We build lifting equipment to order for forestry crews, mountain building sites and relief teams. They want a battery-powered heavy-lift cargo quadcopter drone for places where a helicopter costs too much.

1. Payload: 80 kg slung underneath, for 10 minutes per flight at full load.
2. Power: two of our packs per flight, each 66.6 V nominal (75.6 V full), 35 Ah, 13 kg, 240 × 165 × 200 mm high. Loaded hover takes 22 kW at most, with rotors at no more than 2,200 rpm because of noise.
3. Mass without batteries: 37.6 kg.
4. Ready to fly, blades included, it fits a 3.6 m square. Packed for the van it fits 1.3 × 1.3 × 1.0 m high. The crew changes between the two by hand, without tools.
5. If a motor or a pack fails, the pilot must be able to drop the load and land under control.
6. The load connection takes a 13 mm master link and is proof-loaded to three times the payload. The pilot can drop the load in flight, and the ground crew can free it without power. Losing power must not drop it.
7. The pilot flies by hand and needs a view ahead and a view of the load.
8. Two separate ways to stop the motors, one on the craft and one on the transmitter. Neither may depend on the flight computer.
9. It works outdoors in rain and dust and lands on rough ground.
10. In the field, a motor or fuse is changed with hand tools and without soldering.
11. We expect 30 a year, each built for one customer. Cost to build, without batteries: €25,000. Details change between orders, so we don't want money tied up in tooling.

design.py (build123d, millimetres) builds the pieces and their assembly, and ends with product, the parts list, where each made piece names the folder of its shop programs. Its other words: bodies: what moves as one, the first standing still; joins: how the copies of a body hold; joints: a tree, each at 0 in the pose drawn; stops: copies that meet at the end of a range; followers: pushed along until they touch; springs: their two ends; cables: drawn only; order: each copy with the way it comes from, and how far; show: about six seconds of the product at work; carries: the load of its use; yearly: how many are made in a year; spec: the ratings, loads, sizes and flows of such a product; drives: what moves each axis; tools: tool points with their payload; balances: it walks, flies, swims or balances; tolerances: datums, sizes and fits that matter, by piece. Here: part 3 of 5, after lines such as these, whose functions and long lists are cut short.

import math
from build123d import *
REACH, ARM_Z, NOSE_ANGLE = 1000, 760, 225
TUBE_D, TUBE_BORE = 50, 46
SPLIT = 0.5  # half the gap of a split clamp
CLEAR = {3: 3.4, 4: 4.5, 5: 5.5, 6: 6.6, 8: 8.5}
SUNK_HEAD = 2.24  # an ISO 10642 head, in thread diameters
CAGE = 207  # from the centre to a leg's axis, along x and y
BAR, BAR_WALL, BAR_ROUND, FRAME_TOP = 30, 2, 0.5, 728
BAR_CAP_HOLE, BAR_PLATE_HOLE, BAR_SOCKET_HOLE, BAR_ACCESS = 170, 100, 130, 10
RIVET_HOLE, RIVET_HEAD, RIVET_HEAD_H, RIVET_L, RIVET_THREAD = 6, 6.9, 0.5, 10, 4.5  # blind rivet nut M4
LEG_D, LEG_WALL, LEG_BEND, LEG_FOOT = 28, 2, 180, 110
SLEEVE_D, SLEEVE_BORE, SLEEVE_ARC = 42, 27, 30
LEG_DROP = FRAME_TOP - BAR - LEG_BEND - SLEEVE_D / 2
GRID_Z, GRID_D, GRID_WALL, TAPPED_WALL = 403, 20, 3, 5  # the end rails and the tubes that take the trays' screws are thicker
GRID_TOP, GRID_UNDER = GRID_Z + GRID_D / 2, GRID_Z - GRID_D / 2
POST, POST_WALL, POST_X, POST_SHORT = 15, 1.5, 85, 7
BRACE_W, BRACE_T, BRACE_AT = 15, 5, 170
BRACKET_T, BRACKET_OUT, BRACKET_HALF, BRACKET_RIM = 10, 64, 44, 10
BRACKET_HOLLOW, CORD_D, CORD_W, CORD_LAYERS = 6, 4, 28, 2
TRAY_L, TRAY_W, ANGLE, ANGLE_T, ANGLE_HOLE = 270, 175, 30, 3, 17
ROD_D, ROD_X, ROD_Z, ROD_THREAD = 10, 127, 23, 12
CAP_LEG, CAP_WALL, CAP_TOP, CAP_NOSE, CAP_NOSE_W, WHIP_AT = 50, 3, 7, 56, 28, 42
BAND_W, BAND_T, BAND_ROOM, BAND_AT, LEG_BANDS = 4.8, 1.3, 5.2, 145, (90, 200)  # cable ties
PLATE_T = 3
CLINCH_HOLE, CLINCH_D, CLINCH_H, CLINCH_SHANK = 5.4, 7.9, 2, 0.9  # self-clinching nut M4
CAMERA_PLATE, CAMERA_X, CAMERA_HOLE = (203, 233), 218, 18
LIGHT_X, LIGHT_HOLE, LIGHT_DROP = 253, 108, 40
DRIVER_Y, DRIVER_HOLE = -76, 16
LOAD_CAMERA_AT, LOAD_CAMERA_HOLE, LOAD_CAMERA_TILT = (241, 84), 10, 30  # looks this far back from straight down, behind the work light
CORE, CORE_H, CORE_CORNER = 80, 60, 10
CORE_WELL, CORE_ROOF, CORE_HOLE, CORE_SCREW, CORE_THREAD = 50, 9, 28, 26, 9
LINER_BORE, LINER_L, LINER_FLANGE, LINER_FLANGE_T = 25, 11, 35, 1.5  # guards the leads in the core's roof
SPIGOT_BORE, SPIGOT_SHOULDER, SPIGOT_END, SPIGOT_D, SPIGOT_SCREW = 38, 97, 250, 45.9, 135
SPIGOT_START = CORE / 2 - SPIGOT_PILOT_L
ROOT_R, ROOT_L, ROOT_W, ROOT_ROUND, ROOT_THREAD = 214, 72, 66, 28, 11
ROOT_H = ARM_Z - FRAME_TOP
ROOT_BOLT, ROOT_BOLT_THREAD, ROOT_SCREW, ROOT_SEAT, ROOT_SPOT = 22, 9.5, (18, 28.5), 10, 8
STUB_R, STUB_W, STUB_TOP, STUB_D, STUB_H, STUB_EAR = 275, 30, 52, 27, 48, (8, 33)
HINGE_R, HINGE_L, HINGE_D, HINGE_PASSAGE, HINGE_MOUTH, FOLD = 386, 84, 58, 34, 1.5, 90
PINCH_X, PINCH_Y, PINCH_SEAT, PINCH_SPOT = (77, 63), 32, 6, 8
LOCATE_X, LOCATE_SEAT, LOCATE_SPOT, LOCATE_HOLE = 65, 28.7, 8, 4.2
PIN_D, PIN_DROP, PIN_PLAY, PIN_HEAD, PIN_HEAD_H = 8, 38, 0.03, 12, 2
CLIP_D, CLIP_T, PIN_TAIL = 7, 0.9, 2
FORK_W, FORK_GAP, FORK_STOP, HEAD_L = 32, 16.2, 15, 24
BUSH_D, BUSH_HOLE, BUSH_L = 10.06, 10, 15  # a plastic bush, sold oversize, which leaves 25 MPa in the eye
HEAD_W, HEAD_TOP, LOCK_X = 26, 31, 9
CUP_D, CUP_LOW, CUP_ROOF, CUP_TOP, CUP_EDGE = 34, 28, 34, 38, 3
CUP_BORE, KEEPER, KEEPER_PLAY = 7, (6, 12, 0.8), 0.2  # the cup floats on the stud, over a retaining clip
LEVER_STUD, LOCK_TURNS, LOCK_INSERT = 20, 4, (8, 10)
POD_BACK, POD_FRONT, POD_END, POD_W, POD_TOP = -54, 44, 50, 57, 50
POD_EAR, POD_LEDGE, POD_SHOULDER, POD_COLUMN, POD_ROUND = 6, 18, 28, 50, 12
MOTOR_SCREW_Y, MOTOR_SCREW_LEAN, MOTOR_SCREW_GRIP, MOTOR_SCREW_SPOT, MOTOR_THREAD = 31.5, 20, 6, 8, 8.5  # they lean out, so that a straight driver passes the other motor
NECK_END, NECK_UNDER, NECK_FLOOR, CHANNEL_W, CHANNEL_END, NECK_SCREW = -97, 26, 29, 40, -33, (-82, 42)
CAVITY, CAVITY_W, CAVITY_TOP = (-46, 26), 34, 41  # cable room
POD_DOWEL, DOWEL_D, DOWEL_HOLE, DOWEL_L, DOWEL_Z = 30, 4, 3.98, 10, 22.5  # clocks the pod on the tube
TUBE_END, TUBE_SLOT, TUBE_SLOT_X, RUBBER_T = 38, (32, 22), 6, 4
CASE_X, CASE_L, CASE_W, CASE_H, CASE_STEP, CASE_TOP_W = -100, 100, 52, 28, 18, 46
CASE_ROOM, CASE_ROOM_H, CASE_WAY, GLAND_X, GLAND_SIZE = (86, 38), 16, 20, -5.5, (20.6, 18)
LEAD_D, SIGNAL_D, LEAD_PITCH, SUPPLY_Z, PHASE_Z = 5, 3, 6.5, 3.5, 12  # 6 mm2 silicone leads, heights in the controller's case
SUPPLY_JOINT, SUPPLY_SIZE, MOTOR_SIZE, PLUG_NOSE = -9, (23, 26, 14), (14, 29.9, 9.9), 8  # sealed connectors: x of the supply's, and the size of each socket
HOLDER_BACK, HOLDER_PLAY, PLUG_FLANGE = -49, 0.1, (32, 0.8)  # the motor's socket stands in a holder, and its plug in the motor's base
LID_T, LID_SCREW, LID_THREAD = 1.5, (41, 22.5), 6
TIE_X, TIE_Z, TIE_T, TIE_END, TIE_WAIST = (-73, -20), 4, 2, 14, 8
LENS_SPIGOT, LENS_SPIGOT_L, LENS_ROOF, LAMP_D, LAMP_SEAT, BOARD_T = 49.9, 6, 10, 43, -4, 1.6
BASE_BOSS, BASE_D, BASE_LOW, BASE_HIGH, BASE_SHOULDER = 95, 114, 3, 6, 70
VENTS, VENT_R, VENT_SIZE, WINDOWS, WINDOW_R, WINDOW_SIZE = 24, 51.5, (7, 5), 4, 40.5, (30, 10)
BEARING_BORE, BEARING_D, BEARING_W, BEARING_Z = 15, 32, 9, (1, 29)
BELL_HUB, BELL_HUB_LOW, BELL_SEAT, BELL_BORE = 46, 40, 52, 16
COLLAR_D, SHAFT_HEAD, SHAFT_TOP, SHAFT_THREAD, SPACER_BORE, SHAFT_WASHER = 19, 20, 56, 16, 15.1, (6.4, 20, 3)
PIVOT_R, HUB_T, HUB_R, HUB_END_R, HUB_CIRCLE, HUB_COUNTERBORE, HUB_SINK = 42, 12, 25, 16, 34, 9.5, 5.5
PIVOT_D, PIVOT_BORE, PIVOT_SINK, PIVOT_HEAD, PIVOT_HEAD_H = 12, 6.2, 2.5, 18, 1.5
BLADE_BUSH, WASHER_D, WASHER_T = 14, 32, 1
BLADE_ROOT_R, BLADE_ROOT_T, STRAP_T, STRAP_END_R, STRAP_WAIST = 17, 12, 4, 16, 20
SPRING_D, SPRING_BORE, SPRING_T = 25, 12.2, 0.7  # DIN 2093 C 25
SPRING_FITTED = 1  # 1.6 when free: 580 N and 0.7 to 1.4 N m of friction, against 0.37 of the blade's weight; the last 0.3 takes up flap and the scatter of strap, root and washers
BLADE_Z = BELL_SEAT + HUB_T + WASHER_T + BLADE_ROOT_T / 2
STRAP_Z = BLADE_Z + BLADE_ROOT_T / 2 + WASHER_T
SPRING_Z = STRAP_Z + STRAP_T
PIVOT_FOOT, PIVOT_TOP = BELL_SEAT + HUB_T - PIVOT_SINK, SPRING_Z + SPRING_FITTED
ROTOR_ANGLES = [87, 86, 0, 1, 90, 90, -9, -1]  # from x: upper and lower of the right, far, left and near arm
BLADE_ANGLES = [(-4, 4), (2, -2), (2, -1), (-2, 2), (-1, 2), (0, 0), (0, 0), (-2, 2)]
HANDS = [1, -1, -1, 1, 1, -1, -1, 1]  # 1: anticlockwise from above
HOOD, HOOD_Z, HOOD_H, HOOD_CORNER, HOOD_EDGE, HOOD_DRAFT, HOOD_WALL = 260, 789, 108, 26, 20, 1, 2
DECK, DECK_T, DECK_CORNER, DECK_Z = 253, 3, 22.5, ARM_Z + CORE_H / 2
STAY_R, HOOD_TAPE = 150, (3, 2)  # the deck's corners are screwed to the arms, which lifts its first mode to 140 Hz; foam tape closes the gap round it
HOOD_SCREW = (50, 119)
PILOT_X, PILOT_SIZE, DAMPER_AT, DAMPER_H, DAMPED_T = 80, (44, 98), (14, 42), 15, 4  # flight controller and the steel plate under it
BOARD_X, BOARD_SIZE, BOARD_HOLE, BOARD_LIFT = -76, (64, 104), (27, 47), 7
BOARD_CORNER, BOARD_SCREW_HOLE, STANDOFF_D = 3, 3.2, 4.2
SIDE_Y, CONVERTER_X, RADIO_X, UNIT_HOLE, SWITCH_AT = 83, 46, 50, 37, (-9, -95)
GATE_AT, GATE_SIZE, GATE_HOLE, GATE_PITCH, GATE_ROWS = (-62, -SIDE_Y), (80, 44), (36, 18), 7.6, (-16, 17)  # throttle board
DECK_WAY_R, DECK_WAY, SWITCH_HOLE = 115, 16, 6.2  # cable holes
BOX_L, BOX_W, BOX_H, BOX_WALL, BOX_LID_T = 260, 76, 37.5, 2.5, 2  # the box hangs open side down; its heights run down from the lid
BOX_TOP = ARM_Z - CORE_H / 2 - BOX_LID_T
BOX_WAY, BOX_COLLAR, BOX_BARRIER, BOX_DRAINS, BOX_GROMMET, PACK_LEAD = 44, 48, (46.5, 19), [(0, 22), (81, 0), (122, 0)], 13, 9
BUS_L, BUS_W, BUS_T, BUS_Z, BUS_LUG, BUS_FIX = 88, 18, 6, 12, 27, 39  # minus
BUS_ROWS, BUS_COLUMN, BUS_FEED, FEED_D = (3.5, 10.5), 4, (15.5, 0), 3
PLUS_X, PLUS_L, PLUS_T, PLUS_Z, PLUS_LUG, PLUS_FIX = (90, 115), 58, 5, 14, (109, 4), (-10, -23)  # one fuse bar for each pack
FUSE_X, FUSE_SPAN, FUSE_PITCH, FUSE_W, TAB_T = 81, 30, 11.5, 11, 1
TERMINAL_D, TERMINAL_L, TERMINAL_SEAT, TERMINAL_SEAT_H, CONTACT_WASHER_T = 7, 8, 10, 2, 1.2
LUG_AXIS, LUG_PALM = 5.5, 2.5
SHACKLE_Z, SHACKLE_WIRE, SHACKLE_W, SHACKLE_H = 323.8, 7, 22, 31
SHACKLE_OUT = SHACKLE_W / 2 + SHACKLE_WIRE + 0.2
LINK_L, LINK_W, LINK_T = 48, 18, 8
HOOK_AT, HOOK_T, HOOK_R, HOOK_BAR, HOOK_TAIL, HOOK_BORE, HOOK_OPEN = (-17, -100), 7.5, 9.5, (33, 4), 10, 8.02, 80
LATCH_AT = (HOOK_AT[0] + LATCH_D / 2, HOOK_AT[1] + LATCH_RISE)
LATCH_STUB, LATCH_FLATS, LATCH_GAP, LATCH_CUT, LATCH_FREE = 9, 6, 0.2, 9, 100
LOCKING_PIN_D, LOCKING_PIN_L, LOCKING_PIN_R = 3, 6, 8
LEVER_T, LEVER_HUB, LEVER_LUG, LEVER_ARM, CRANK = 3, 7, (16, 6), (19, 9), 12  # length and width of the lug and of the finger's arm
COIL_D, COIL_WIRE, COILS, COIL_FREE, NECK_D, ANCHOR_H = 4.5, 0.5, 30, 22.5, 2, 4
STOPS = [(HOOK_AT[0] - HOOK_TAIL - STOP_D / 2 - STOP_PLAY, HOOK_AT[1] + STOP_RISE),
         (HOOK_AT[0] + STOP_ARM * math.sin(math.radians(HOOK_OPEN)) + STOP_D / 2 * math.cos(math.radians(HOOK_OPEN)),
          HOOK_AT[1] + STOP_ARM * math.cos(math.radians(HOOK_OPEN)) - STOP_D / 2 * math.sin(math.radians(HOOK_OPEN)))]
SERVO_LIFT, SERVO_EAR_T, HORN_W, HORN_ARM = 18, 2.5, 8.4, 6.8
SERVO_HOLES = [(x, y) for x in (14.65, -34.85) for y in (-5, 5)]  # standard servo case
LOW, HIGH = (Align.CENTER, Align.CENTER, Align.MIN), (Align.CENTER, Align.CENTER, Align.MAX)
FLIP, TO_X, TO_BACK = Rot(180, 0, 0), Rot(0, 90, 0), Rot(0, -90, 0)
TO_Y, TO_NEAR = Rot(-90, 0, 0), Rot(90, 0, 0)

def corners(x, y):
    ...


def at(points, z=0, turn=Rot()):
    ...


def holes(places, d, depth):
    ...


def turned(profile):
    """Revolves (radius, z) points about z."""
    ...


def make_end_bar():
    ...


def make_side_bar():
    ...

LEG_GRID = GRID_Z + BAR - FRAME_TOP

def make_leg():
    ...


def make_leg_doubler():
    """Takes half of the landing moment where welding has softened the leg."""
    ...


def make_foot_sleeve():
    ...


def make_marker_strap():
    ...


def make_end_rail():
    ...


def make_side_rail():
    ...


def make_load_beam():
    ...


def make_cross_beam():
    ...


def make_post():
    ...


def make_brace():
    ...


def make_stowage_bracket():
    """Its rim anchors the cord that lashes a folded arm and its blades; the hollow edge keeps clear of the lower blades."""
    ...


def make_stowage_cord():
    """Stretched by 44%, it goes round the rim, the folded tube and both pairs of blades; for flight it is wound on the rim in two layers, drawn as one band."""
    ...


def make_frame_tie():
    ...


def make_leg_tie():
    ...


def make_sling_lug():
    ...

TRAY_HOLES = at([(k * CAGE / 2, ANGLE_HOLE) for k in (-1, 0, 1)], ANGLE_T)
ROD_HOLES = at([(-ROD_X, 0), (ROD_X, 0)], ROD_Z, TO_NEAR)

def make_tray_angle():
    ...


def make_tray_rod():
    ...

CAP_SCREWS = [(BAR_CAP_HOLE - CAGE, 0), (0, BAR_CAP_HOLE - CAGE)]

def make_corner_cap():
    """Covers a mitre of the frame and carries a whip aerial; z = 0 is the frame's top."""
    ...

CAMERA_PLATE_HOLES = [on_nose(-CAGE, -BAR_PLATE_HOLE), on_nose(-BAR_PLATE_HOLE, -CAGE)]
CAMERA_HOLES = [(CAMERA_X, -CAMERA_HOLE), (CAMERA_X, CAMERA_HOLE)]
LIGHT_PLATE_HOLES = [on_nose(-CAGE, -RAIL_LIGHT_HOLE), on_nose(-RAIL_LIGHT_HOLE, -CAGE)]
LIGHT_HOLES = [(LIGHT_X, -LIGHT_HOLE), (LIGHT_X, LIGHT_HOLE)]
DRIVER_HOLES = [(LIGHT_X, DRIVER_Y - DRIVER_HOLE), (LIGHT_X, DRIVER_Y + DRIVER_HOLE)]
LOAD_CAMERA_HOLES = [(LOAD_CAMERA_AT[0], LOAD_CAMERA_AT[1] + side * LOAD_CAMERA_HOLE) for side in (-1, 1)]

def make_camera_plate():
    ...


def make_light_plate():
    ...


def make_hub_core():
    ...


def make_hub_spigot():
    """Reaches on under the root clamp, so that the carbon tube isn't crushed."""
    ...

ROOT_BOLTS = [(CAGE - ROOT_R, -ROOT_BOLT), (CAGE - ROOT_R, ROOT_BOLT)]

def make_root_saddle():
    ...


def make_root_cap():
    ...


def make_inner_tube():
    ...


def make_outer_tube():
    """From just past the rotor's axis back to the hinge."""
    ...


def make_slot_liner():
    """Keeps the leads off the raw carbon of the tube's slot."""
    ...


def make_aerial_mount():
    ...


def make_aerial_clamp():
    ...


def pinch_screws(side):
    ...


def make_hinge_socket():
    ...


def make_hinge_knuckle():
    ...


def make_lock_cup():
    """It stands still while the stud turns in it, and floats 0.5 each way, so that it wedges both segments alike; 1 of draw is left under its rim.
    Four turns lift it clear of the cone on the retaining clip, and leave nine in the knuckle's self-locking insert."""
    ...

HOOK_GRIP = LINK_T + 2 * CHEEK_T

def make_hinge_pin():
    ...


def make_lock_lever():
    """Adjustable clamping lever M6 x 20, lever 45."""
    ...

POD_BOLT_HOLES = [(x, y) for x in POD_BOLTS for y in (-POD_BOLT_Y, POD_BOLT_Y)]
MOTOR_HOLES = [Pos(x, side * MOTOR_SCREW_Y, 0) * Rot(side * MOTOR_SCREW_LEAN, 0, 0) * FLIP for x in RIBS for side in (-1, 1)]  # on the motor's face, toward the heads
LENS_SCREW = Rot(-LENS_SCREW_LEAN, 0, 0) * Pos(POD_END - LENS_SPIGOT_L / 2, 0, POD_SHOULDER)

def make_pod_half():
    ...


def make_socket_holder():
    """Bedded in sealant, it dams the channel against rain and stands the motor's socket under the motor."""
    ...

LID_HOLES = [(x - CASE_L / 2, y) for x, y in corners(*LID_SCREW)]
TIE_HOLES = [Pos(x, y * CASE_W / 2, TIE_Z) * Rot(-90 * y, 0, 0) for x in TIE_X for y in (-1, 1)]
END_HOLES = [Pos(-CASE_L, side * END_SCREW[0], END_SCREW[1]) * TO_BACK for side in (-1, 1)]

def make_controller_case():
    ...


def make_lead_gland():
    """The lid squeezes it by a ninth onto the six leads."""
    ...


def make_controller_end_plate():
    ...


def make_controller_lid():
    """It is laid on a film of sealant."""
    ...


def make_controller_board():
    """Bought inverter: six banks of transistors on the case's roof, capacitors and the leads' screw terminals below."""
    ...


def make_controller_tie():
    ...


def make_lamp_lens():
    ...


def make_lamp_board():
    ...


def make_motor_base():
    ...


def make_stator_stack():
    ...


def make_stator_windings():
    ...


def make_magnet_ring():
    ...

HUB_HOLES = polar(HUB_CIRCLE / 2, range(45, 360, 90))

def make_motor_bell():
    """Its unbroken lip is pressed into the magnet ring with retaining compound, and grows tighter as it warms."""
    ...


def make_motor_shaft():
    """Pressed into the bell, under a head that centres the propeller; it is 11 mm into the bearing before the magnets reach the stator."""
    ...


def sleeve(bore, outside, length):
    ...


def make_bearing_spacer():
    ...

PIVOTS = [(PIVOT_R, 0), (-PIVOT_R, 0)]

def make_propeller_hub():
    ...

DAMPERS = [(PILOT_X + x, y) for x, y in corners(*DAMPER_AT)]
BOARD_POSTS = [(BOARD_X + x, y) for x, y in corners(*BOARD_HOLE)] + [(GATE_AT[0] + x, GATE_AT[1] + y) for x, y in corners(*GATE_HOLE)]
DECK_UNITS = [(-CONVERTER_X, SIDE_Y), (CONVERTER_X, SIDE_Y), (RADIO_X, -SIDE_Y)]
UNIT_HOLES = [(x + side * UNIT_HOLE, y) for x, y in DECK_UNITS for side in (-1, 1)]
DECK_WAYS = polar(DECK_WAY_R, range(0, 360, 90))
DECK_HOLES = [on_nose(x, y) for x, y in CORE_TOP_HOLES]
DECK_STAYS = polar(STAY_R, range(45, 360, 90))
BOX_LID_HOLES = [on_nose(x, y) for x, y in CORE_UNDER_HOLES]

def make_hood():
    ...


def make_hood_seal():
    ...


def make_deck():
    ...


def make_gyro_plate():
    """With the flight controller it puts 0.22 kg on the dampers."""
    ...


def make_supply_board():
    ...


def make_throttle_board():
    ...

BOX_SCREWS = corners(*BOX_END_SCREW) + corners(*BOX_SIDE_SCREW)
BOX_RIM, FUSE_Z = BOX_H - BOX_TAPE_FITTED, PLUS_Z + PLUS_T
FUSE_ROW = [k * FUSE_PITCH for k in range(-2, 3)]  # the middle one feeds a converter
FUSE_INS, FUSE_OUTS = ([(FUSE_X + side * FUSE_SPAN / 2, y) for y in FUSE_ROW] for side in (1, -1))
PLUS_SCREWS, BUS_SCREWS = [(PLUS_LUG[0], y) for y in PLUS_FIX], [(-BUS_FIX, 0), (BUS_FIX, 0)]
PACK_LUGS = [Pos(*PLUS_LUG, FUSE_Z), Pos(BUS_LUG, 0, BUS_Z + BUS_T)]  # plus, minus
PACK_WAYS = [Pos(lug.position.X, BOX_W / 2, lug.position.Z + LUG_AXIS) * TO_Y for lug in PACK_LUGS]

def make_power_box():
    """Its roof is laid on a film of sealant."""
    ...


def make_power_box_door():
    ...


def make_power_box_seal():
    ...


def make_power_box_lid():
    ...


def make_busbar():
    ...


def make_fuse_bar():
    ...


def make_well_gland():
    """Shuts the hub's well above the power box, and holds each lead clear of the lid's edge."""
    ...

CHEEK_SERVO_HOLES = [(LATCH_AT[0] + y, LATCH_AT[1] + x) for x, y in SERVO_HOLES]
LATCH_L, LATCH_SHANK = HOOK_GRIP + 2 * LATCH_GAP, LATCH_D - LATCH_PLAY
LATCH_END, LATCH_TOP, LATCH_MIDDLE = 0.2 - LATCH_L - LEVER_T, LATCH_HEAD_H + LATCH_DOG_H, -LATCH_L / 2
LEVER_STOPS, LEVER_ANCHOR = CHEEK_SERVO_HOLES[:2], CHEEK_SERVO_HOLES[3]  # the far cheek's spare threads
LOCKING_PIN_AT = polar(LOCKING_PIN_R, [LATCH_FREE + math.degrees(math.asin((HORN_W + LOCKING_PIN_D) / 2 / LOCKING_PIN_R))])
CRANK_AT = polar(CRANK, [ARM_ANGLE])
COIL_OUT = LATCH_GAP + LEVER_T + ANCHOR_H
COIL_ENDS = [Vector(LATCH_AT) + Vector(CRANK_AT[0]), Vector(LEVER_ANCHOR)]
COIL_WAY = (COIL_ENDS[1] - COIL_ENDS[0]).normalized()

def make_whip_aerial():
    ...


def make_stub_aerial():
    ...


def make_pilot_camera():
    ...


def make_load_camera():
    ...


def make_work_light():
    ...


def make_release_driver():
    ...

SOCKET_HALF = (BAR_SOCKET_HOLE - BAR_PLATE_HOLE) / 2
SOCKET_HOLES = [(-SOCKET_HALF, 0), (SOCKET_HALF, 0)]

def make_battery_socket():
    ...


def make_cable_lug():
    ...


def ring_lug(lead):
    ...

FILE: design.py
def make_fuse_terminal():
    """Lug and fuse are clamped on its brass flange, and the plastic only keeps it from turning."""
    with BuildPart() as terminal:
        Cylinder(TERMINAL_SEAT / 2, TERMINAL_SEAT_H, align=HIGH)
        Cylinder(TERMINAL_D / 2, TERMINAL_SEAT_H + TERMINAL_L, align=HIGH)
        Hole(2.5)
    return terminal.part


def make_fuse_screw():
    """M5 x 10 with a captive conical washer, drawn pressed flat."""
    with BuildPart() as part:
        Cylinder(TERMINAL_SEAT / 2, CONTACT_WASHER_T, align=LOW)
        with Locations((0, 0, CONTACT_WASHER_T)):
            add(button_screw(5, 10))
    return part.part


def make_fuse():
    with BuildPart() as fuse:
        with BuildSketch():
            RectangleRounded(FUSE_SPAN + 11, FUSE_W - 1, 2)
        extrude(amount=TAB_T)
        with Locations((0, 0, TAB_T)):
            Box(16, FUSE_W, 8)
        holes(at([(-FUSE_SPAN / 2, 0), (FUSE_SPAN / 2, 0)], TAB_T), CLEAR[5], TAB_T)
    return fuse.part


def connector(length, width, height, side):
    """The socket (-1) or plug (1) of a connector, along x from the face where they meet; a groove in the nose keys it, and its sealing ring is left out."""
    wall = 1 + 0.05 * side
    with BuildPart() as half:
        with BuildSketch(Plane.YZ):
            RectangleRounded(width, height, 4.9)
        extrude(amount=side * length)
        with BuildSketch(Plane.YZ):
            RectangleRounded(width - 2 * wall, height - 2 * wall, 4.9 - wall)
            with Locations((width / 6, height / 2)):
                Rectangle(2 * wall, 4 * wall, mode=Mode.SUBTRACT)
        extrude(amount=-PLUG_NOSE, mode=Mode.ADD if side > 0 else Mode.SUBTRACT)
    return half.part


def make_motor_plug():
    """It is soldered to the stator, goes into the base's window with it, and mates as the motor is set on its pilot."""
    with BuildPart() as plug:
        add(connector(BASE_HIGH, *MOTOR_SIZE[1:], 1))
        with BuildSketch(Plane.YZ.offset(BASE_HIGH)):
            SlotOverall(PLUG_FLANGE[0], MOTOR_SIZE[2])
        extrude(amount=PLUG_FLANGE[1])
    return plug.part


def flanged_unit(length, width, height, fins=0):
    """An electronics case with a screw ear at each end."""
    with BuildPart() as unit:
        with BuildSketch():
            RectangleRounded(2 * UNIT_HOLE + 12, width, 4)
        extrude(amount=3)
        Box(length, width - 2, height, align=LOW)
        if fins:
            with Locations((0, 0, height)):
                with GridLocations(0, 5, 1, fins):
                    Box(length, 2.5, 4, align=HIGH, mode=Mode.SUBTRACT)
        holes(at([(-UNIT_HOLE, 0), (UNIT_HOLE, 0)], 3), CLEAR[4], 3)
    return unit.part


def make_converter():
    return flanged_unit(62, 40, 24, 7)


def make_radio_link():
    return flanged_unit(62, 42, 18)


def make_flight_controller():
    with BuildPart() as unit:
        with BuildSketch():
            RectangleRounded(*PILOT_SIZE, 5)
        extrude(amount=4)
        Box(42, 2 * DAMPER_AT[1] - 12, 16, align=LOW)
        Box(38, 38, 32, align=LOW)  # gyroscopes and processor
        holes(at(corners(*DAMPER_AT), 4), CLEAR[4], 4)
    return unit.part


def make_damper():
    """A hollow ball: four of them carry controller and plate at 10.7 Hz, under half of the rotors' 23 Hz in empty hover and a third of their 35 under load."""
    with BuildPart() as damper:
        turned([(0, -10), (2, -10), (2, 0), (5, 0), (5, DAMPER_H), (0, DAMPER_H)])
        with Locations((0, 0, DAMPER_H / 2)):
            Sphere(7)
        holes([Pos(0, 0, DAMPER_H)], 4, 5)
    return damper.part


def grommet(hole, bore, flange, wall):
    with BuildPart() as ring:
        with Locations((0, 0, 1), (0, 0, -wall - 1)):
            Cylinder(flange / 2, 2)
        fillet(ring.edges(), 0.8)
        Cylinder(hole / 2, wall, align=HIGH)
        Hole(bore / 2)
        fillet(ring.edges().filter_by(GeomType.CIRCLE).filter_by(lambda e: abs(e.radius - bore / 2) < 0.01), 0.4)
    return ring.part


def make_core_liner():
    with BuildPart() as liner:
        Cylinder(LINER_FLANGE / 2, LINER_FLANGE_T, align=HIGH)
        Cylinder(CORE_HOLE / 2, LINER_L, align=HIGH)
        Hole(LINER_BORE / 2)
    return liner.part


def make_arming_switch():
    with BuildPart() as switch:
        with Locations((0, 0, -DECK_T)):
            Box(13, 8, 11, align=HIGH)
        with Locations((0, 0, -13)):
            Box(10, 0.8, 5, align=HIGH)
        turned([(0, -DECK_T), (3, -DECK_T), (3, 5), (1.3, 5), (1.6, 14), (0, 14.7)])
    return switch.part


def make_switch_nut():
    with BuildPart() as nut:
        with BuildSketch():
            RegularPolygon(4, 6, major_radius=False)
        extrude(amount=2)
        Hole(3)
    return nut.part


# ======== Standard parts

def screw(d, length, head, height, key, button=False):
    crown = [(head / 2, 0.15 * height), (0.44 * head, 0.55 * height), (0.3 * head, height)] if button else [(head / 2, 0.9 * height), (0.45 * head, height)]
    with BuildPart() as part:
        turned([(0, -length), (0.38 * d, -length), (d / 2, 0.12 * d - length), (d / 2, 0), (head / 2, 0), *crown, (0, height)])
        with BuildSketch(Plane.XY.offset(height)):
            RegularPolygon(key / 2, 6, major_radius=False)
        extrude(amount=-0.55 * height, mode=Mode.SUBTRACT)
    return part.part


def cap_screw(d, length):  # ISO 4762
    return screw(d, length, {4: 7, 5: 8.5, 6: 10, 8: 13}[d], d, {4: 3, 5: 4, 6: 5, 8: 6}[d])


def button_screw(d, length):  # ISO 7380
    return screw(d, length, {3: 5.7, 4: 7.6, 5: 9.5, 6: 10.5}[d], 0.55 * d, {3: 2, 4: 2.5, 5: 3, 6: 4}[d], button=True)


def sunk_screw(d, length):  # ISO 10642
    with BuildPart() as part:
        turned([(0, -length), (0.38 * d, -length), (d / 2, 0.12 * d - length), (d / 2, d * (1 - SUNK_HEAD) / 2), (d * SUNK_HEAD / 2, 0), (0, 0)])
        with BuildSketch():
            RegularPolygon(0.31 * d, 6, major_radius=False)
        extrude(amount=-0.44 * d, mode=Mode.SUBTRACT)
    return part.part


def tapping_screw(length):
    return screw(2.9, length, 5.5, 2.4, 2, button=True)


def set_screw(d, length):  # ISO 4026
    with BuildPart() as part:
        turned([(0, -length), (0.38 * d, -length), (d / 2, 0.12 * d - length), (d / 2, 0), (0, 0)])
        with BuildSketch():
            RegularPolygon(d / 4, 6, major_radius=False)
        extrude(amount=-d / 2, mode=Mode.SUBTRACT)
    return part.part


def make_disc_spring():  # DIN 2093, as it is pressed
    with BuildPart() as spring:
        turned([(SPRING_D / 2, 0), (SPRING_D / 2, SPRING_T), (SPRING_BORE / 2, SPRING_FITTED), (SPRING_BORE / 2, SPRING_FITTED - SPRING_T)])
    return spring.part


def lock_nut(d):  # ISO 10511
    flats, hexagon, height = {4: (7, 3.2, 5), 8: (13, 6.8, 9.2)}[d]
    with BuildPart() as nut:
        with BuildSketch():
            RegularPolygon(flats / 2, 6, major_radius=False)
        extrude(amount=hexagon)
        Cylinder(0.47 * flats, height, align=LOW)
        Hole(d / 2)
    return nut.part


def make_rivet_nut():  # the collar that folds up behind the wall is left out
    with BuildPart() as nut:
        Cylinder(RIVET_HEAD / 2, RIVET_HEAD_H, align=LOW)
        Cylinder(RIVET_HOLE / 2, RIVET_L, align=HIGH)
        Hole(2)
        holes(at([(0, 0)], RIVET_HEAD_H), 4.7, RIVET_HEAD_H + RIVET_L - RIVET_THREAD)
    return nut.part


def make_clinch_nut():
    with BuildPart() as nut:
        Cylinder(CLINCH_D / 2, CLINCH_H, align=LOW)
        Cylinder(CLINCH_HOLE / 2, CLINCH_SHANK, align=HIGH)
        Hole(2)
    return nut.part


def make_insert(d, length):  # brass, heat-set
    with BuildPart() as insert:
        Cylinder((d + 1) / 2, length, align=HIGH)
        Hole(d / 2)
    return insert.part


def make_clip():  # DIN 6799
    with BuildPart() as clip:
        with BuildSketch():
            Circle(CLIP_D)
            Circle(CLIP_D / 2, mode=Mode.SUBTRACT)
            Polygon((0, 0), (9, -6), (9, 6), align=None, mode=Mode.SUBTRACT)
        extrude(amount=CLIP_T)
    return clip.part


def make_dowel():  # ISO 2338
    with BuildPart() as dowel:
        Cylinder(DOWEL_D / 2, DOWEL_L, align=LOW)
        chamfer(dowel.edges().filter_by(GeomType.CIRCLE), 0.3)
    return dowel.part


# ======== Places

def each(frames, *places):
    return [frame * place for frame in frames for place in places]


def lift(z):
    return Pos(0, 0, z)


QUARTERS = [Rot(0, 0, 90 * k) for k in range(4)]
HALF_TURNS = QUARTERS[::2]
NOSE = Rot(0, 0, NOSE_ANGLE)
ARMS = each(QUARTERS, lift(ARM_Z))  # right, far, left, near
SIDES = each(QUARTERS, Pos(0, -CAGE, 0))  # near, right, far, left
CORNERS = each(QUARTERS, Pos(CAGE, CAGE, FRAME_TOP))
LEGS = each(CORNERS, lift(-BAR) * Rot(0, 0, 45))
TRAYS = each(HALF_TURNS, Pos(-CAGE / 2, CAGE / 2, GRID_TOP))
ANGLES = each(TRAYS, *each(HALF_TURNS, Pos(0, -TRAY_W / 2, 0)))
SOCKETS = each(SIDES[1::2], Pos(-BAR_PLATE_HOLE - SOCKET_HALF, 0, FRAME_TOP + RIVET_HEAD_H))
ROOTS = each(ARMS, Pos(ROOT_R, 0, 0))
STUBS = each(ARMS[2:], Pos(STUB_R, 0, 0))
HINGES = each(ARMS, Pos(HINGE_R, 0, 0))
HINGE_PINS = each(HINGES, Pos(0, FORK_W / 2, -PIN_DROP) * TO_Y)
PODS = each(ARMS, Pos(REACH, 0, 0))
HALVES = each(PODS, Rot(), FLIP)  # upper, lower
CASES = each(HALVES, Pos(CASE_X, 0, NECK_FLOOR))
MOTORS = each(HALVES, lift(POD_TOP))
PROPELLERS = [Pos(motor.position) * Rot(0, 0, angle) for motor, angle in zip(MOTORS, ROTOR_ANGLES)]
ROTORS = [place * (FLIP if n % 2 else Rot()) for n, place in enumerate(PROPELLERS)]
BLADES = [[place * half * Pos(PIVOT_R, 0, -BLADE_Z if n % 2 else BLADE_Z) * Rot(0, 0, angle) for half, angle in zip(HALF_TURNS, BLADE_ANGLES[n])]
          for n, place in enumerate(PROPELLERS)]
LENSES = each(PODS, Pos(POD_END, 0, 0) * TO_X)
SUPPLY_JOINTS = each(HALVES, Pos(SUPPLY_JOINT, 0, CAVITY_TOP - SUPPLY_SIZE[2] / 2))
MOTOR_JOINTS = each(MOTORS, Pos(-WINDOW_R, 0, 0) * TO_BACK)
ON_DECK = NOSE * lift(DECK_Z + DECK_T)
BOARD = ON_DECK * Pos(BOARD_X, 0, BOARD_LIFT)
GATE = ON_DECK * Pos(*GATE_AT, BOARD_LIFT)
BOX_LID = NOSE * lift(BOX_TOP)
BOX = BOX_LID * FLIP
BOX_ENDS = each([BOX], *HALF_TURNS)  # the first feeds the upper rotors, the second the lower
BUSBAR = BOX * lift(BUS_Z)
LUGS = each(BOX_ENDS, *PACK_LUGS)
MOTOR_ROWS = FUSE_ROW[:2] + FUSE_ROW[3:]
UPPER_NOSE, LOWER_NOSE = NOSE * lift(FRAME_TOP + RIVET_HEAD_H), NOSE * lift(GRID_UNDER - PLATE_T)
WHIPS = each(CORNERS, Rot(0, 0, 45) * Pos(WHIP_AT, 0, -BAR))
FOOT = LEGS[2] * Pos(LEG_BEND, 0, -LEG_DROP)
STRAP_ANGLE = SLEEVE_ARC - 4
STRAPS = [FOOT * Rot(0, STRAP_ANGLE, 0) * lift(-LEG_BEND), FOOT * Pos(25, 0, -LEG_BEND), FOOT * Pos(LEG_FOOT - 14, 0, -LEG_BEND)]
RELEASE = Plane((0, 0, SHACKLE_Z - LINK_L), x_dir=(0, -1, 0), z_dir=(-1, 0, 0)).location
CHEEK_FACE = HOOK_GRIP / 2
SERVO = RELEASE * Plane((*LATCH_AT, CHEEK_FACE + SERVO_LIFT + SERVO_EAR_T), x_dir=(0, 1, 0), z_dir=(0, 0, -1)).location
HOOK_PIN = RELEASE * Pos(*HOOK_AT, CHEEK_FACE)
LATCH = RELEASE * Pos(*LATCH_AT, CHEEK_FACE + LATCH_GAP)
LEVER = LATCH * lift(-LATCH_L - LEVER_T)
CLIP_Z = -0.25 - CLIP_T
FAR_CHEEK = RELEASE * lift(-CHEEK_FACE)
COIL = FAR_CHEEK * lift(-COIL_OUT) * Plane(COIL_ENDS[0] - COIL_WAY * (NECK_D + COIL_WIRE) / 2, x_dir=COIL_WAY.cross(Vector(0, 0, 1)), z_dir=COIL_WAY).location
BANDS = [*[(k, BAND_AT) for k in range(4)], (0, -BAND_AT), (0, BAR_PLATE_HOLE + 10), (3, BAR_PLATE_HOLE / 2)]  # bar, and place along it

PLACES = {
    "End bar": each(SIDES[::2], lift(FRAME_TOP - BAR / 2)),
    "Side bar": each(SIDES[1::2], lift(FRAME_TOP - BAR / 2)),
    "Leg": LEGS,
    "Leg doubler": each(LEGS, lift(LEG_GRID)),
    "End rail": each(SIDES[::2], lift(GRID_Z)),
    "Side rail": each(SIDES[1::2], lift(GRID_Z)),
    "Load beam": [lift(GRID_Z)],
    "Cross beam": each(HALF_TURNS, *at([(0, CAGE / 2), (-CAGE / 2, CAGE / 2)], GRID_Z, Rot(0, 0, 90))),
    "Post": each(SIDES[::2], Pos(POST_X, 0, GRID_Z)),
    "Brace": each(HALF_TURNS, Pos(BRACE_AT / 2, -BRACE_AT / 2, GRID_UNDER - BRACE_T / 2) * Rot(0, 0, 45)),
    "Stowage bracket": each(QUARTERS, Pos(CAGE, 0, GRID_UNDER)),
    "Sling lug": [lift(GRID_UNDER) * Plane.YZ.location],
    "Rivet nut": each(CORNERS, *at(CAP_SCREWS)) + each(SOCKETS, *at(SOCKET_HOLES, -RIVET_HEAD_H)) + each([NOSE], *at(CAMERA_PLATE_HOLES, FRAME_TOP)),
    "Foot sleeve": LEGS,
    "Marker strap": STRAPS,
    "Stowage cord": each(QUARTERS, Pos(CAGE + BRACKET_OUT - BRACKET_HOLLOW - BRACKET_RIM / 2, 0, GRID_UNDER - BRACKET_T / 2)),
    "Frame tie": [SIDES[k] * Plane((x, 0, FRAME_TOP - BAR / 2), x_dir=(0, -1, 0), z_dir=(1, 0, 0)).location for k, x in BANDS],
    "Leg tie": [LEGS[2] * lift(-drop) for drop in LEG_BANDS],
    "Tray angle": ANGLES,
    "Tray rod": each(TRAYS, *at([(-ROD_X, 0), (ROD_X, 0)], ROD_Z, TO_Y)),
    "Tray rod screw, thread lock": each(ANGLES, *ROD_HOLES),
    "Tray screw, thread lock": each(ANGLES, *TRAY_HOLES),
    "Corner cap": CORNERS,
    "Corner cap screw, nylon patch": each(CORNERS, *at(CAP_SCREWS, 4)),
    "Aerial insert": each(WHIPS, FLIP) + each(STUBS, lift(STUB_TOP)),
    "Whip aerial": WHIPS,
    "Battery socket": SOCKETS,
    "Battery socket screw, nylon patch": each(SOCKETS, *at(SOCKET_HOLES, 4)),
    "Camera plate": [UPPER_NOSE],
    "Camera plate screw, thread lock": each([UPPER_NOSE], *at(CAMERA_PLATE_HOLES, PLATE_T)),
    "Pilot camera": [UPPER_NOSE * Pos(CAMERA_X, 0, PLATE_T)],
    "Camera screw, nylon patch": each([UPPER_NOSE], *at(CAMERA_HOLES, 0, FLIP)) + each([LOWER_NOSE], *at(LOAD_CAMERA_HOLES, PLATE_T)),
    "Light plate": [LOWER_NOSE],
    "Clinch nut": each([LOWER_NOSE], *at(LIGHT_PLATE_HOLES, 0, FLIP)) + each([ON_DECK], *at(DAMPERS + UNIT_HOLES, -DECK_T, FLIP)),
    "Light plate screw, thread lock": each([NOSE], *at(LIGHT_PLATE_HOLES, GRID_TOP)),
    "Work light": [LOWER_NOSE * Pos(LIGHT_X, 0, -LIGHT_DROP)],
    "Light spacer": each([LOWER_NOSE], *at(LIGHT_HOLES, -LIGHT_DROP)),
    "Release driver": [LOWER_NOSE * Pos(LIGHT_X, DRIVER_Y, 0)],
    "Load camera": [LOWER_NOSE * Pos(*LOAD_CAMERA_AT) * Rot(0, 0, 180)],
    "Light screw, thread lock": each([LOWER_NOSE], *at(LIGHT_HOLES, PLATE_T)),
    "Driver screw, nylon patch": each([LOWER_NOSE], *at(DRIVER_HOLES, PLATE_T)),
    "Hub core": [lift(ARM_Z)],
    "Core liner": [lift(DECK_Z)],
    "Hub spigot": each(ARMS, Pos(SPIGOT_START, 0, 0) * TO_X),
    "Inner arm tube": each(ARMS, Pos(SPIGOT_SHOULDER, 0, 0)),
    "Spigot screw, thread lock": each(ARMS, Pos(SPIGOT_SCREW, 0, TUBE_D / 2)),
    "Root saddle": ROOTS,
    "Root cap": ROOTS,
    "Saddle bolt, thread lock": each(ROOTS, *at(ROOT_BOLTS, -ROOT_H - BAR_WALL, FLIP)),
    "Root cap bolt, thread lock": each(ROOTS, *at(corners(*ROOT_SCREW), ROOT_SEAT)),
    "Aerial mount": STUBS,
    "Aerial clamp": each(STUBS, FLIP),
    "Aerial clamp screw": each(STUBS, *at(corners(*STUB_EAR), SPLIT + 4)),
    "Stub aerial": each(STUBS, lift(STUB_TOP)),
    "Power box": [BOX],
    "Power box lid": [BOX_LID],
    "Power box door": [BOX * lift(BOX_H)],
    "Door insert": each([BOX], *at(BOX_SCREWS, BOX_RIM)),
    "Door screw, nylon patch": each([BOX], *at(BOX_SCREWS, BOX_H + BOX_WALL)),
    "Power box seal": [BOX * lift(BOX_RIM)],
    "Well gland": [BOX_LID * lift(BOX_LID_T)],
    "Box grommet": each(BOX_ENDS, *PACK_WAYS),
    "Power box screw": each([BOX_LID], *at(BOX_SCREWS, BOX_LID_T)),
    "Power box lid screw, thread lock": each([BOX_LID], *at(BOX_LID_HOLES, 0, FLIP)),
    "Busbar": [BUSBAR],
    "Fuse bar": each(BOX_ENDS, lift(PLUS_Z)),
    "Busbar screw": each([BUSBAR], *at(BUS_SCREWS, BUS_T)) + each(BOX_ENDS, *at(PLUS_SCREWS, FUSE_Z)),
    "Fuse insert": each(BOX_ENDS, *at(FUSE_OUTS, FUSE_Z)),
    "Motor fuse": each(BOX_ENDS, *[Pos(FUSE_X, y, FUSE_Z) for y in MOTOR_ROWS]),

    "Converter fuse": each(BOX_ENDS, Pos(FUSE_X, 0, FUSE_Z)),
    "Motor lug": each(BOX_ENDS, *[Pos(FUSE_X - FUSE_SPAN / 2, y, FUSE_Z + TAB_T) for y in MOTOR_ROWS]),
    "Converter lug": each(BOX_ENDS, Pos(FUSE_X - FUSE_SPAN / 2, 0, FUSE_Z + TAB_T)),
    "Fuse screw, nylon patch": each(BOX_ENDS, *at(FUSE_INS, FUSE_Z + TAB_T), *at(FUSE_OUTS, FUSE_Z + 2 * TAB_T)),
    "Cable lug": LUGS,
    "Lug screw, thread lock": each(LUGS, lift(LUG_PALM)),
    "Deck": [NOSE * lift(DECK_Z)],
    "Deck screw, thread lock": each([ON_DECK], *at(DECK_HOLES)),
    "Deck spacer": each(ARMS, Pos(STAY_R, 0, TUBE_D / 2)),
    "Deck stay screw, thread lock": each([ON_DECK], *at(DECK_STAYS)),
    "Deck grommet": each([ON_DECK], *at(DECK_WAYS)),
    "Damper": each([ON_DECK], *at(DAMPERS)),
    "Gyro plate": [ON_DECK * Pos(PILOT_X, 0, DAMPER_H)],
    "Flight controller": [ON_DECK * Pos(PILOT_X, 0, DAMPER_H + DAMPED_T)],
    "Flight controller screw, nylon patch": each([ON_DECK], *at(DAMPERS, DAMPER_H + DAMPED_T + 4)),
    "Converter": each([ON_DECK], *at(DECK_UNITS[:2])),
    "Radio link": each([ON_DECK], *at(DECK_UNITS[2:])),
    "Unit screw, nylon patch": each([ON_DECK], *at(UNIT_HOLES, 3)),
    "Arming switch": each([ON_DECK], *at([SWITCH_AT], -DECK_T, FLIP)),
    "Switch nut": each([ON_DECK], *at([SWITCH_AT], -DECK_T, FLIP)),
    "Board standoff": each([ON_DECK], *at(BOARD_POSTS, -DECK_T)),
    "Supply board": [BOARD],
    "Throttle board": [GATE],
    "Board screw, nylon patch": each([ON_DECK], *at(BOARD_POSTS, BOARD_LIFT + BOARD_T)),
    "Hood": [NOSE * lift(HOOD_Z)],
    "Hood seal": [NOSE * lift(DECK_Z)],
    "Hood insert": each([ON_DECK], *at(corners(*HOOD_SCREW), 0, FLIP)),
    "Hood screw, nylon patch": each([ON_DECK], *at(corners(*HOOD_SCREW), -DECK_T, FLIP)),
    "Hinge socket": HINGES,
    "Hinge knuckle": HINGES,
    "Hinge bush": each(HINGE_PINS, lift(-(FORK_W + BUSH_L) / 2)),
    "Hinge pin": HINGE_PINS,
    "Pin clip": each(HINGE_PINS, lift(CLIP_Z - FORK_W)) + [HOOK_PIN * lift(CLIP_Z - HOOK_GRIP)],
    "Pinch screw, thread lock": each(HINGES, *at(pinch_screws(-1) + pinch_screws(1), PINCH_SEAT)),
    "Locating screw, thread lock": each(HINGES, *at([(-LOCATE_X, 0), (LOCATE_X, 0)], LOCATE_SEAT)),
    "Lock insert": each(HINGES, Pos(LOCK_X, 0, HEAD_TOP - LOCK_INSERT[1])),
    "Lock cup": each(HINGES, Pos(LOCK_X, 0, 0)),
    "Cup retainer": each(HINGES, Pos(LOCK_X, 0, CUP_ROOF - KEEPER_PLAY - KEEPER[2])),
    "Lock lever": [hinge * Pos(LOCK_X, 0, CUP_TOP) * Rot(0, 0, angle) for hinge, angle in zip(HINGES, (170, 20, -65, 200))],
    "Outer arm tube": PODS,
    "Slot liner": each(HALVES, Pos(TUBE_SLOT_X, 0, 0)),
    "Pod half": HALVES,
    "Pod dowel": each(HALVES, Pos(POD_DOWEL, 0, DOWEL_Z)),
    "Pod bolt": each(PODS, *at(POD_BOLT_HOLES, POD_EAR)),
    "Pod nut": each(PODS, *at(POD_BOLT_HOLES, -POD_EAR, FLIP)),
    "Controller case": CASES,
    "Speed controller board": CASES,
    "Lead gland": each(CASES, Plane.YZ.offset(GLAND_X).location),
    "Controller lid": each(CASES, lift(-LID_T)),
    "Controller lid screw, thread lock": each(CASES, *at(LID_HOLES, -LID_T, FLIP)),
    "Controller end plate": each(CASES, Plane((-CASE_L, 0, 0), x_dir=(0, -1, 0), z_dir=(-1, 0, 0)).location),
    "Controller end screw, thread lock": each(CASES, *each(END_HOLES, lift(LID_T))),
    "Supply socket": SUPPLY_JOINTS,
    "Supply plug": SUPPLY_JOINTS,
    "Socket holder": HALVES,
    "Motor socket": MOTOR_JOINTS,
    "Motor plug": MOTOR_JOINTS,
    "Controller nose screw, thread lock": each(HALVES, *[Pos(NECK_SCREW[0], y * POD_COLUMN / 2, NECK_SCREW[1]) * Rot(-90 * y, 0, 0) for y in (-1, 1)]),
    "Controller tie": each(PODS, *[Pos(CASE_X + x, y * CASE_W / 2, 0) * Rot(-90 * y, 0, 0) for x in TIE_X for y in (-1, 1)]),
    "Controller tie screw, thread lock": each(CASES, *each(TIE_HOLES, lift(TIE_T))),
    "Lamp lens": LENSES,
    "Lens set screw, nylon patch": each(HALVES, LENS_SCREW),
    "Lamp board": each(LENSES, lift(LAMP_SEAT - BOARD_T)),
    "Motor base": MOTORS,
    "Motor screw, thread lock": each(MOTORS, *each(MOTOR_HOLES, lift(MOTOR_SCREW_GRIP))),
    "Stator stack": MOTORS,
    "Stator windings": MOTORS,
    "Bearing outer ring": each(MOTORS, *map(lift, BEARING_Z)),
    "Bearing inner ring": each(MOTORS, *map(lift, BEARING_Z)),
    "Bearing spacer": each(MOTORS, lift(BEARING_Z[0] + BEARING_W)),
    "Motor shaft": ROTORS,
    "Magnet ring": ROTORS,
    "Motor bell": ROTORS,
    "Shaft washer": each(ROTORS, lift(BEARING_Z[0]) * FLIP),
    "Shaft screw, thread lock": each(ROTORS, lift(BEARING_Z[0] - SHAFT_WASHER[2]) * FLIP),
    "Propeller hub": each(ROTORS, lift(BELL_SEAT)),
    "Propeller hub screw, thread lock": each(ROTORS, *at(HUB_HOLES, BELL_SEAT + HUB_T - HUB_SINK)),
    "Friction washer": each(ROTORS, *at(PIVOTS, BELL_SEAT + HUB_T), *at(PIVOTS, STRAP_Z - WASHER_T)),
    "Propeller blade CCW": [place for pair, hand in zip(BLADES, HANDS) for place in pair if hand > 0],
    "Propeller blade CW": [place for pair, hand in zip(BLADES, HANDS) for place in pair if hand < 0],
    "Blade bush": [place * lift(-BLADE_ROOT_T / 2) for pair in BLADES for place in pair],
    "Propeller strap": each(ROTORS, lift(STRAP_Z)),
    "Pivot sleeve": each(ROTORS, *at(PIVOTS, PIVOT_FOOT)),
    "Disc spring": each(ROTORS, *at(PIVOTS, SPRING_Z)),
    "Pivot screw, thread lock": each(ROTORS, *at(PIVOTS, PIVOT_TOP + PIVOT_HEAD_H)),
    "Shackle": [lift(SHACKLE_Z)],
    "Shackle pin": [lift(SHACKLE_Z) * TO_X],
    "Shackle nut": [Pos(-SHACKLE_OUT, 0, SHACKLE_Z) * TO_BACK],
    "Sling link": [RELEASE],
    "Release cheek": each([RELEASE], lift(-CHEEK_FACE), lift(LINK_T / 2)),
    "Link bolt": [RELEASE * lift(CHEEK_FACE)],
    "Link nut": [RELEASE * lift(-CHEEK_FACE) * FLIP],
    "Hook stop": each([RELEASE], *at(STOPS, -LINK_T / 2)),
    "Hook stop bolt": each([RELEASE], *at(STOPS, CHEEK_FACE)),
    "Hook stop nut": each([RELEASE], *at(STOPS, -CHEEK_FACE, FLIP)),
    "Hook": [RELEASE * Pos(*HOOK_AT, 0)],
    "Hook pin": [HOOK_PIN],
    "Latch bush": each([RELEASE], *[Pos(*LATCH_AT, z) for z in (-CHEEK_FACE, LINK_T / 2)]),
    "Latch shaft": [LATCH],
    "Locking pin": each([LATCH], *at(LOCKING_PIN_AT, LATCH_TOP - LOCKING_PIN_L)),
    "Latch lever": [LEVER],
    "Latch lever screw, thread lock": [LEVER * FLIP],
    "Lever anchor": each([LEVER], *at(CRANK_AT, 0, FLIP)),
    "Latch stop screw, thread lock": each([FAR_CHEEK], *at(LEVER_STOPS, 0, FLIP)),
    "Spring anchor": each([FAR_CHEEK], *at([LEVER_ANCHOR], 0, FLIP)),
    "Latch spring": [COIL],
    "Release servo": [SERVO],
    "Servo horn": [SERVO],
    "Servo spacer": each([RELEASE], *at(CHEEK_SERVO_HOLES, CHEEK_FACE)),
    "Servo screw, nylon patch": each([SERVO], *at(SERVO_HOLES, 0, FLIP)),
}


def placed(name, piece):
    return [place * piece for place in PLACES[name]]


if __name__ == "__main__":
    assembly = Compound(children=[
        *placed("End bar", make_end_bar()),  # End bar
        *placed("Side bar", make_side_bar()),  # Side bar
        *placed("Leg", make_leg()),  # Leg
        *placed("Leg doubler", make_leg_doubler()),  # Leg doubler
        *placed("End rail", make_end_rail()),  # End rail
        *placed("Side rail", make_side_rail()),  # Side rail
        *placed("Load beam", make_load_beam()),  # Load beam
        *placed("Cross beam", make_cross_beam()),  # Cross beam
        *placed("Post", make_post()),  # Post
        *placed("Brace", make_brace()),  # Brace
        *placed("Stowage bracket", make_stowage_bracket()),  # Stowage bracket
        *placed("Sling lug", make_sling_lug()),  # Sling lug
        *placed("Rivet nut", make_rivet_nut()),  # Rivet nut
        *placed("Foot sleeve", make_foot_sleeve()),  # Foot sleeve
        *placed("Marker strap", make_marker_strap()),  # Marker strap
        *placed("Stowage cord", make_stowage_cord()),  # Stowage cord
        *placed("Frame tie", make_frame_tie()),  # Frame tie
        *placed("Leg tie", make_leg_tie()),  # Leg tie
        *placed("Tray angle", make_tray_angle()),  # Tray angle
        *placed("Tray rod", make_tray_rod()),  # Tray rod
        *placed("Tray rod screw, thread lock", button_screw(5, 12)),  # Tray rod screw, thread lock
        *placed("Tray screw, thread lock", sunk_screw(4, 10)),  # Tray screw, thread lock
        *placed("Corner cap", make_corner_cap()),  # Corner cap
        *placed("Corner cap screw, nylon patch", button_screw(4, 16)),  # Corner cap screw, nylon patch
        *placed("Aerial insert", make_insert(6, 8)),  # Aerial insert
        *placed("Whip aerial", make_whip_aerial()),  # Whip aerial
        *placed("Battery socket", make_battery_socket()),  # Battery socket
        *placed("Battery socket screw, nylon patch", button_screw(4, 16)),  # Battery socket screw, nylon patch
        *placed("Camera plate", make_camera_plate()),  # Camera plate
        *placed("Camera plate screw, thread lock", button_screw(4, 16)),  # Camera plate screw, thread lock
        *placed("Pilot camera", make_pilot_camera()),  # Pilot camera
        *placed("Camera screw, nylon patch", button_screw(4, 8)),  # Camera screw, nylon patch
        *placed("Light plate", make_light_plate()),  # Light plate
        *placed("Clinch nut", make_clinch_nut()),  # Clinch nut
        *placed("Light plate screw, thread lock", button_screw(4, 25)),  # Light plate screw, thread lock
        *placed("Work light", make_work_light()),  # Work light
        *placed("Light spacer", sleeve(4.3, 8, LIGHT_DROP)),  # Light spacer
        *placed("Release driver", make_release_driver()),  # Release driver
        *placed("Load camera", make_load_camera()),  # Load camera
        *placed("Light screw, thread lock", cap_screw(4, 50)),  # Light screw, thread lock
        *placed("Driver screw, nylon patch", button_screw(4, 8)),  # Driver screw, nylon patch
        *placed("Hub core", make_hub_core()),  # Hub core
        *placed("Core liner", make_core_liner()),  # Core liner
        *placed("Hub spigot", make_hub_spigot()),  # Hub spigot
        *placed("Inner arm tube", make_inner_tube()),  # Inner arm tube
        *placed("Spigot screw, thread lock", button_screw(4, 6)),  # Spigot screw, thread lock
        *placed("Root saddle", make_root_saddle()),  # Root saddle
        *placed("Root cap", make_root_cap()),  # Root cap
        *placed("Saddle bolt, thread lock", cap_screw(5, 10)),  # Saddle bolt, thread lock
        *placed("Root cap bolt, thread lock", cap_screw(4, 20)),  # Root cap bolt, thread lock
        *placed("Aerial mount", make_aerial_mount()),  # Aerial mount
        *placed("Aerial clamp", make_aerial_clamp()),  # Aerial clamp
        *placed("Aerial clamp screw", tapping_screw(13)),  # Aerial clamp screw
        *placed("Stub aerial", make_stub_aerial()),  # Stub aerial
        *placed("Power box", make_power_box()),  # Power box
        *placed("Power box lid", make_power_box_lid()),  # Power box lid
        *placed("Power box door", make_power_box_door()),  # Power box door
        *placed("Door insert", make_insert(3, 6)),  # Door insert
        *placed("Door screw, nylon patch", button_screw(3, 10)),  # Door screw, nylon patch
        *placed("Power box seal", make_power_box_seal()),  # Power box seal
        *placed("Well gland", make_well_gland()),  # Well gland
        *placed("Box grommet", grommet(BOX_GROMMET, PACK_LEAD, BOX_GROMMET + 4, BOX_WALL)),  # Box grommet
        *placed("Power box screw", tapping_screw(13)),  # Power box screw
        *placed("Power box lid screw, thread lock", button_screw(4, 8)),  # Power box lid screw, thread lock
        *placed("Busbar", make_busbar()),  # Busbar
        *placed("Fuse bar", make_fuse_bar()),  # Fuse bar
        *placed("Busbar screw", tapping_screw(13)),  # Busbar screw
        *placed("Fuse insert", make_fuse_terminal()),  # Fuse insert
        *placed("Motor fuse", make_fuse()),  # Motor fuse
        *placed("Converter fuse", make_fuse()),  # Converter fuse
        *placed("Motor lug", ring_lug(LEAD_D)),  # Motor lug
        *placed("Converter lug", ring_lug(FEED_D)),  # Converter lug
        *placed("Fuse screw, nylon patch", make_fuse_screw()),  # Fuse screw, nylon patch
        *placed("Cable lug", make_cable_lug()),  # Cable lug
        *placed("Lug screw, thread lock", button_screw(6, 10)),  # Lug screw, thread lock
        *placed("Deck", make_deck()),  # Deck
        *placed("Deck screw, thread lock", button_screw(4, 10)),  # Deck screw, thread lock
        *placed("Deck spacer", sleeve(4.3, 8, (CORE_H - TUBE_D) / 2)),  # Deck spacer
        *placed("Deck stay screw, thread lock", button_screw(4, 16)),  # Deck stay screw, thread lock
        *placed("Deck grommet", grommet(DECK_WAY, DECK_WAY - 4, DECK_WAY + 5, DECK_T)),  # Deck grommet
        *placed("Damper", make_damper()),  # Damper
        *placed("Gyro plate", make_gyro_plate()),  # Gyro plate
        *placed("Flight controller", make_flight_controller()),  # Flight controller
        *placed("Flight controller screw, nylon patch", button_screw(4, 12)),  # Flight controller screw, nylon patch
        *placed("Converter", make_converter()),  # Converter
        *placed("Radio link", make_radio_link()),  # Radio link
        *placed("Unit screw, nylon patch", button_screw(4, 10)),  # Unit screw, nylon patch
        *placed("Arming switch", make_arming_switch()),  # Arming switch
        *placed("Switch nut", make_switch_nut()),  # Switch nut
        *placed("Board standoff", sleeve(3, STANDOFF_D, DECK_T + BOARD_LIFT)),  # Board standoff
        *placed("Supply board", make_supply_board()),  # Supply board
        *placed("Throttle board", make_throttle_board()),  # Throttle board
        *placed("Board screw, nylon patch", button_screw(3, 6)),  # Board screw, nylon patch
        *placed("Hood", make_hood()),  # Hood
        *placed("Hood seal", make_hood_seal()),  # Hood seal
        *placed("Hood insert", make_insert(4, 6)),  # Hood insert
        *placed("Hood screw, nylon patch", button_screw(4, 8)),  # Hood screw, nylon patch
        *placed("Hinge socket", make_hinge_socket()),  # Hinge socket
        *placed("Hinge knuckle", make_hinge_knuckle()),  # Hinge knuckle
        *placed("Hinge bush", sleeve(PIN_D, BUSH_D, BUSH_L)),  # Hinge bush
        *placed("Hinge pin", make_hinge_pin()),  # Hinge pin
        *placed("Pin clip", make_clip()),  # Pin clip
        *placed("Pinch screw, thread lock", cap_screw(4, 12)),  # Pinch screw, thread lock
        *placed("Locating screw, thread lock", button_screw(4, 6)),  # Locating screw, thread lock
        *placed("Lock insert", sleeve(6, *LOCK_INSERT)),  # Lock insert
        *placed("Lock cup", make_lock_cup()),  # Lock cup
        *placed("Cup retainer", sleeve(*KEEPER)),  # Cup retainer
        *placed("Lock lever", make_lock_lever()),  # Lock lever
        *placed("Outer arm tube", make_outer_tube()),  # Outer arm tube
        *placed("Slot liner", make_slot_liner()),  # Slot liner
        *placed("Pod half", make_pod_half()),  # Pod half
        *placed("Pod dowel", make_dowel()),  # Pod dowel
        *placed("Pod bolt", cap_screw(4, 20)),  # Pod bolt
        *placed("Pod nut", lock_nut(4)),  # Pod nut
        *placed("Controller case", make_controller_case()),  # Controller case
        *placed("Speed controller board", make_controller_board()),  # Speed controller board
        *placed("Lead gland", make_lead_gland()),  # Lead gland
        *placed("Controller lid", make_controller_lid()),  # Controller lid
        *placed("Controller lid screw, thread lock", button_screw(3, 6)),  # Controller lid screw, thread lock
        *placed("Controller end plate", make_controller_end_plate()),  # Controller end plate
        *placed("Controller end screw, thread lock", button_screw(3, 6)),  # Controller end screw, thread lock
        *placed("Supply socket", connector(*SUPPLY_SIZE, -1)),  # Supply socket
        *placed("Supply plug", connector(*SUPPLY_SIZE, 1)),  # Supply plug
        *placed("Socket holder", make_socket_holder()),  # Socket holder
        *placed("Motor socket", connector(*MOTOR_SIZE, -1)),  # Motor socket
        *placed("Motor plug", make_motor_plug()),  # Motor plug
        *placed("Controller nose screw, thread lock", button_screw(4, 12)),  # Controller nose screw, thread lock
        *placed("Controller tie", make_controller_tie()),  # Controller tie
        *placed("Controller tie screw, thread lock", button_screw(3, 8)),  # Controller tie screw, thread lock
        *placed("Lamp lens", make_lamp_lens()),  # Lamp lens
        *placed("Lens set screw, nylon patch", set_screw(3, 4)),  # Lens set screw, nylon patch
        *placed("Lamp board", make_lamp_board()),  # Lamp board
        *placed("Motor base", make_motor_base()),  # Motor base
        *placed("Motor screw, thread lock", cap_screw(4, 12)),  # Motor screw, thread lock
        *placed("Stator stack", make_stator_stack()),  # Stator stack
        *placed("Stator windings", make_stator_windings()),  # Stator windings
        *placed("Bearing outer ring", sleeve(21, BEARING_D, BEARING_W)),  # Bearing outer ring
        *placed("Bearing inner ring", sleeve(BEARING_BORE, 20.4, BEARING_W)),  # Bearing inner ring
        *placed("Bearing spacer", make_bearing_spacer()),  # Bearing spacer
        *placed("Motor shaft", make_motor_shaft()),  # Motor shaft
        *placed("Magnet ring", make_magnet_ring()),  # Magnet ring
        *placed("Motor bell", make_motor_bell()),  # Motor bell
        *placed("Shaft washer", sleeve(*SHAFT_WASHER)),  # Shaft washer
        *placed("Shaft screw, thread lock", button_screw(6, 16)),  # Shaft screw, thread lock
        *placed("Propeller hub", make_propeller_hub()),  # Propeller hub
        *placed("Propeller hub screw, thread lock", cap_screw(5, 16)),  # Propeller hub screw, thread lock
        *placed("Friction washer", sleeve(PIVOT_D + 0.2, WASHER_D, WASHER_T)),  # Friction washer
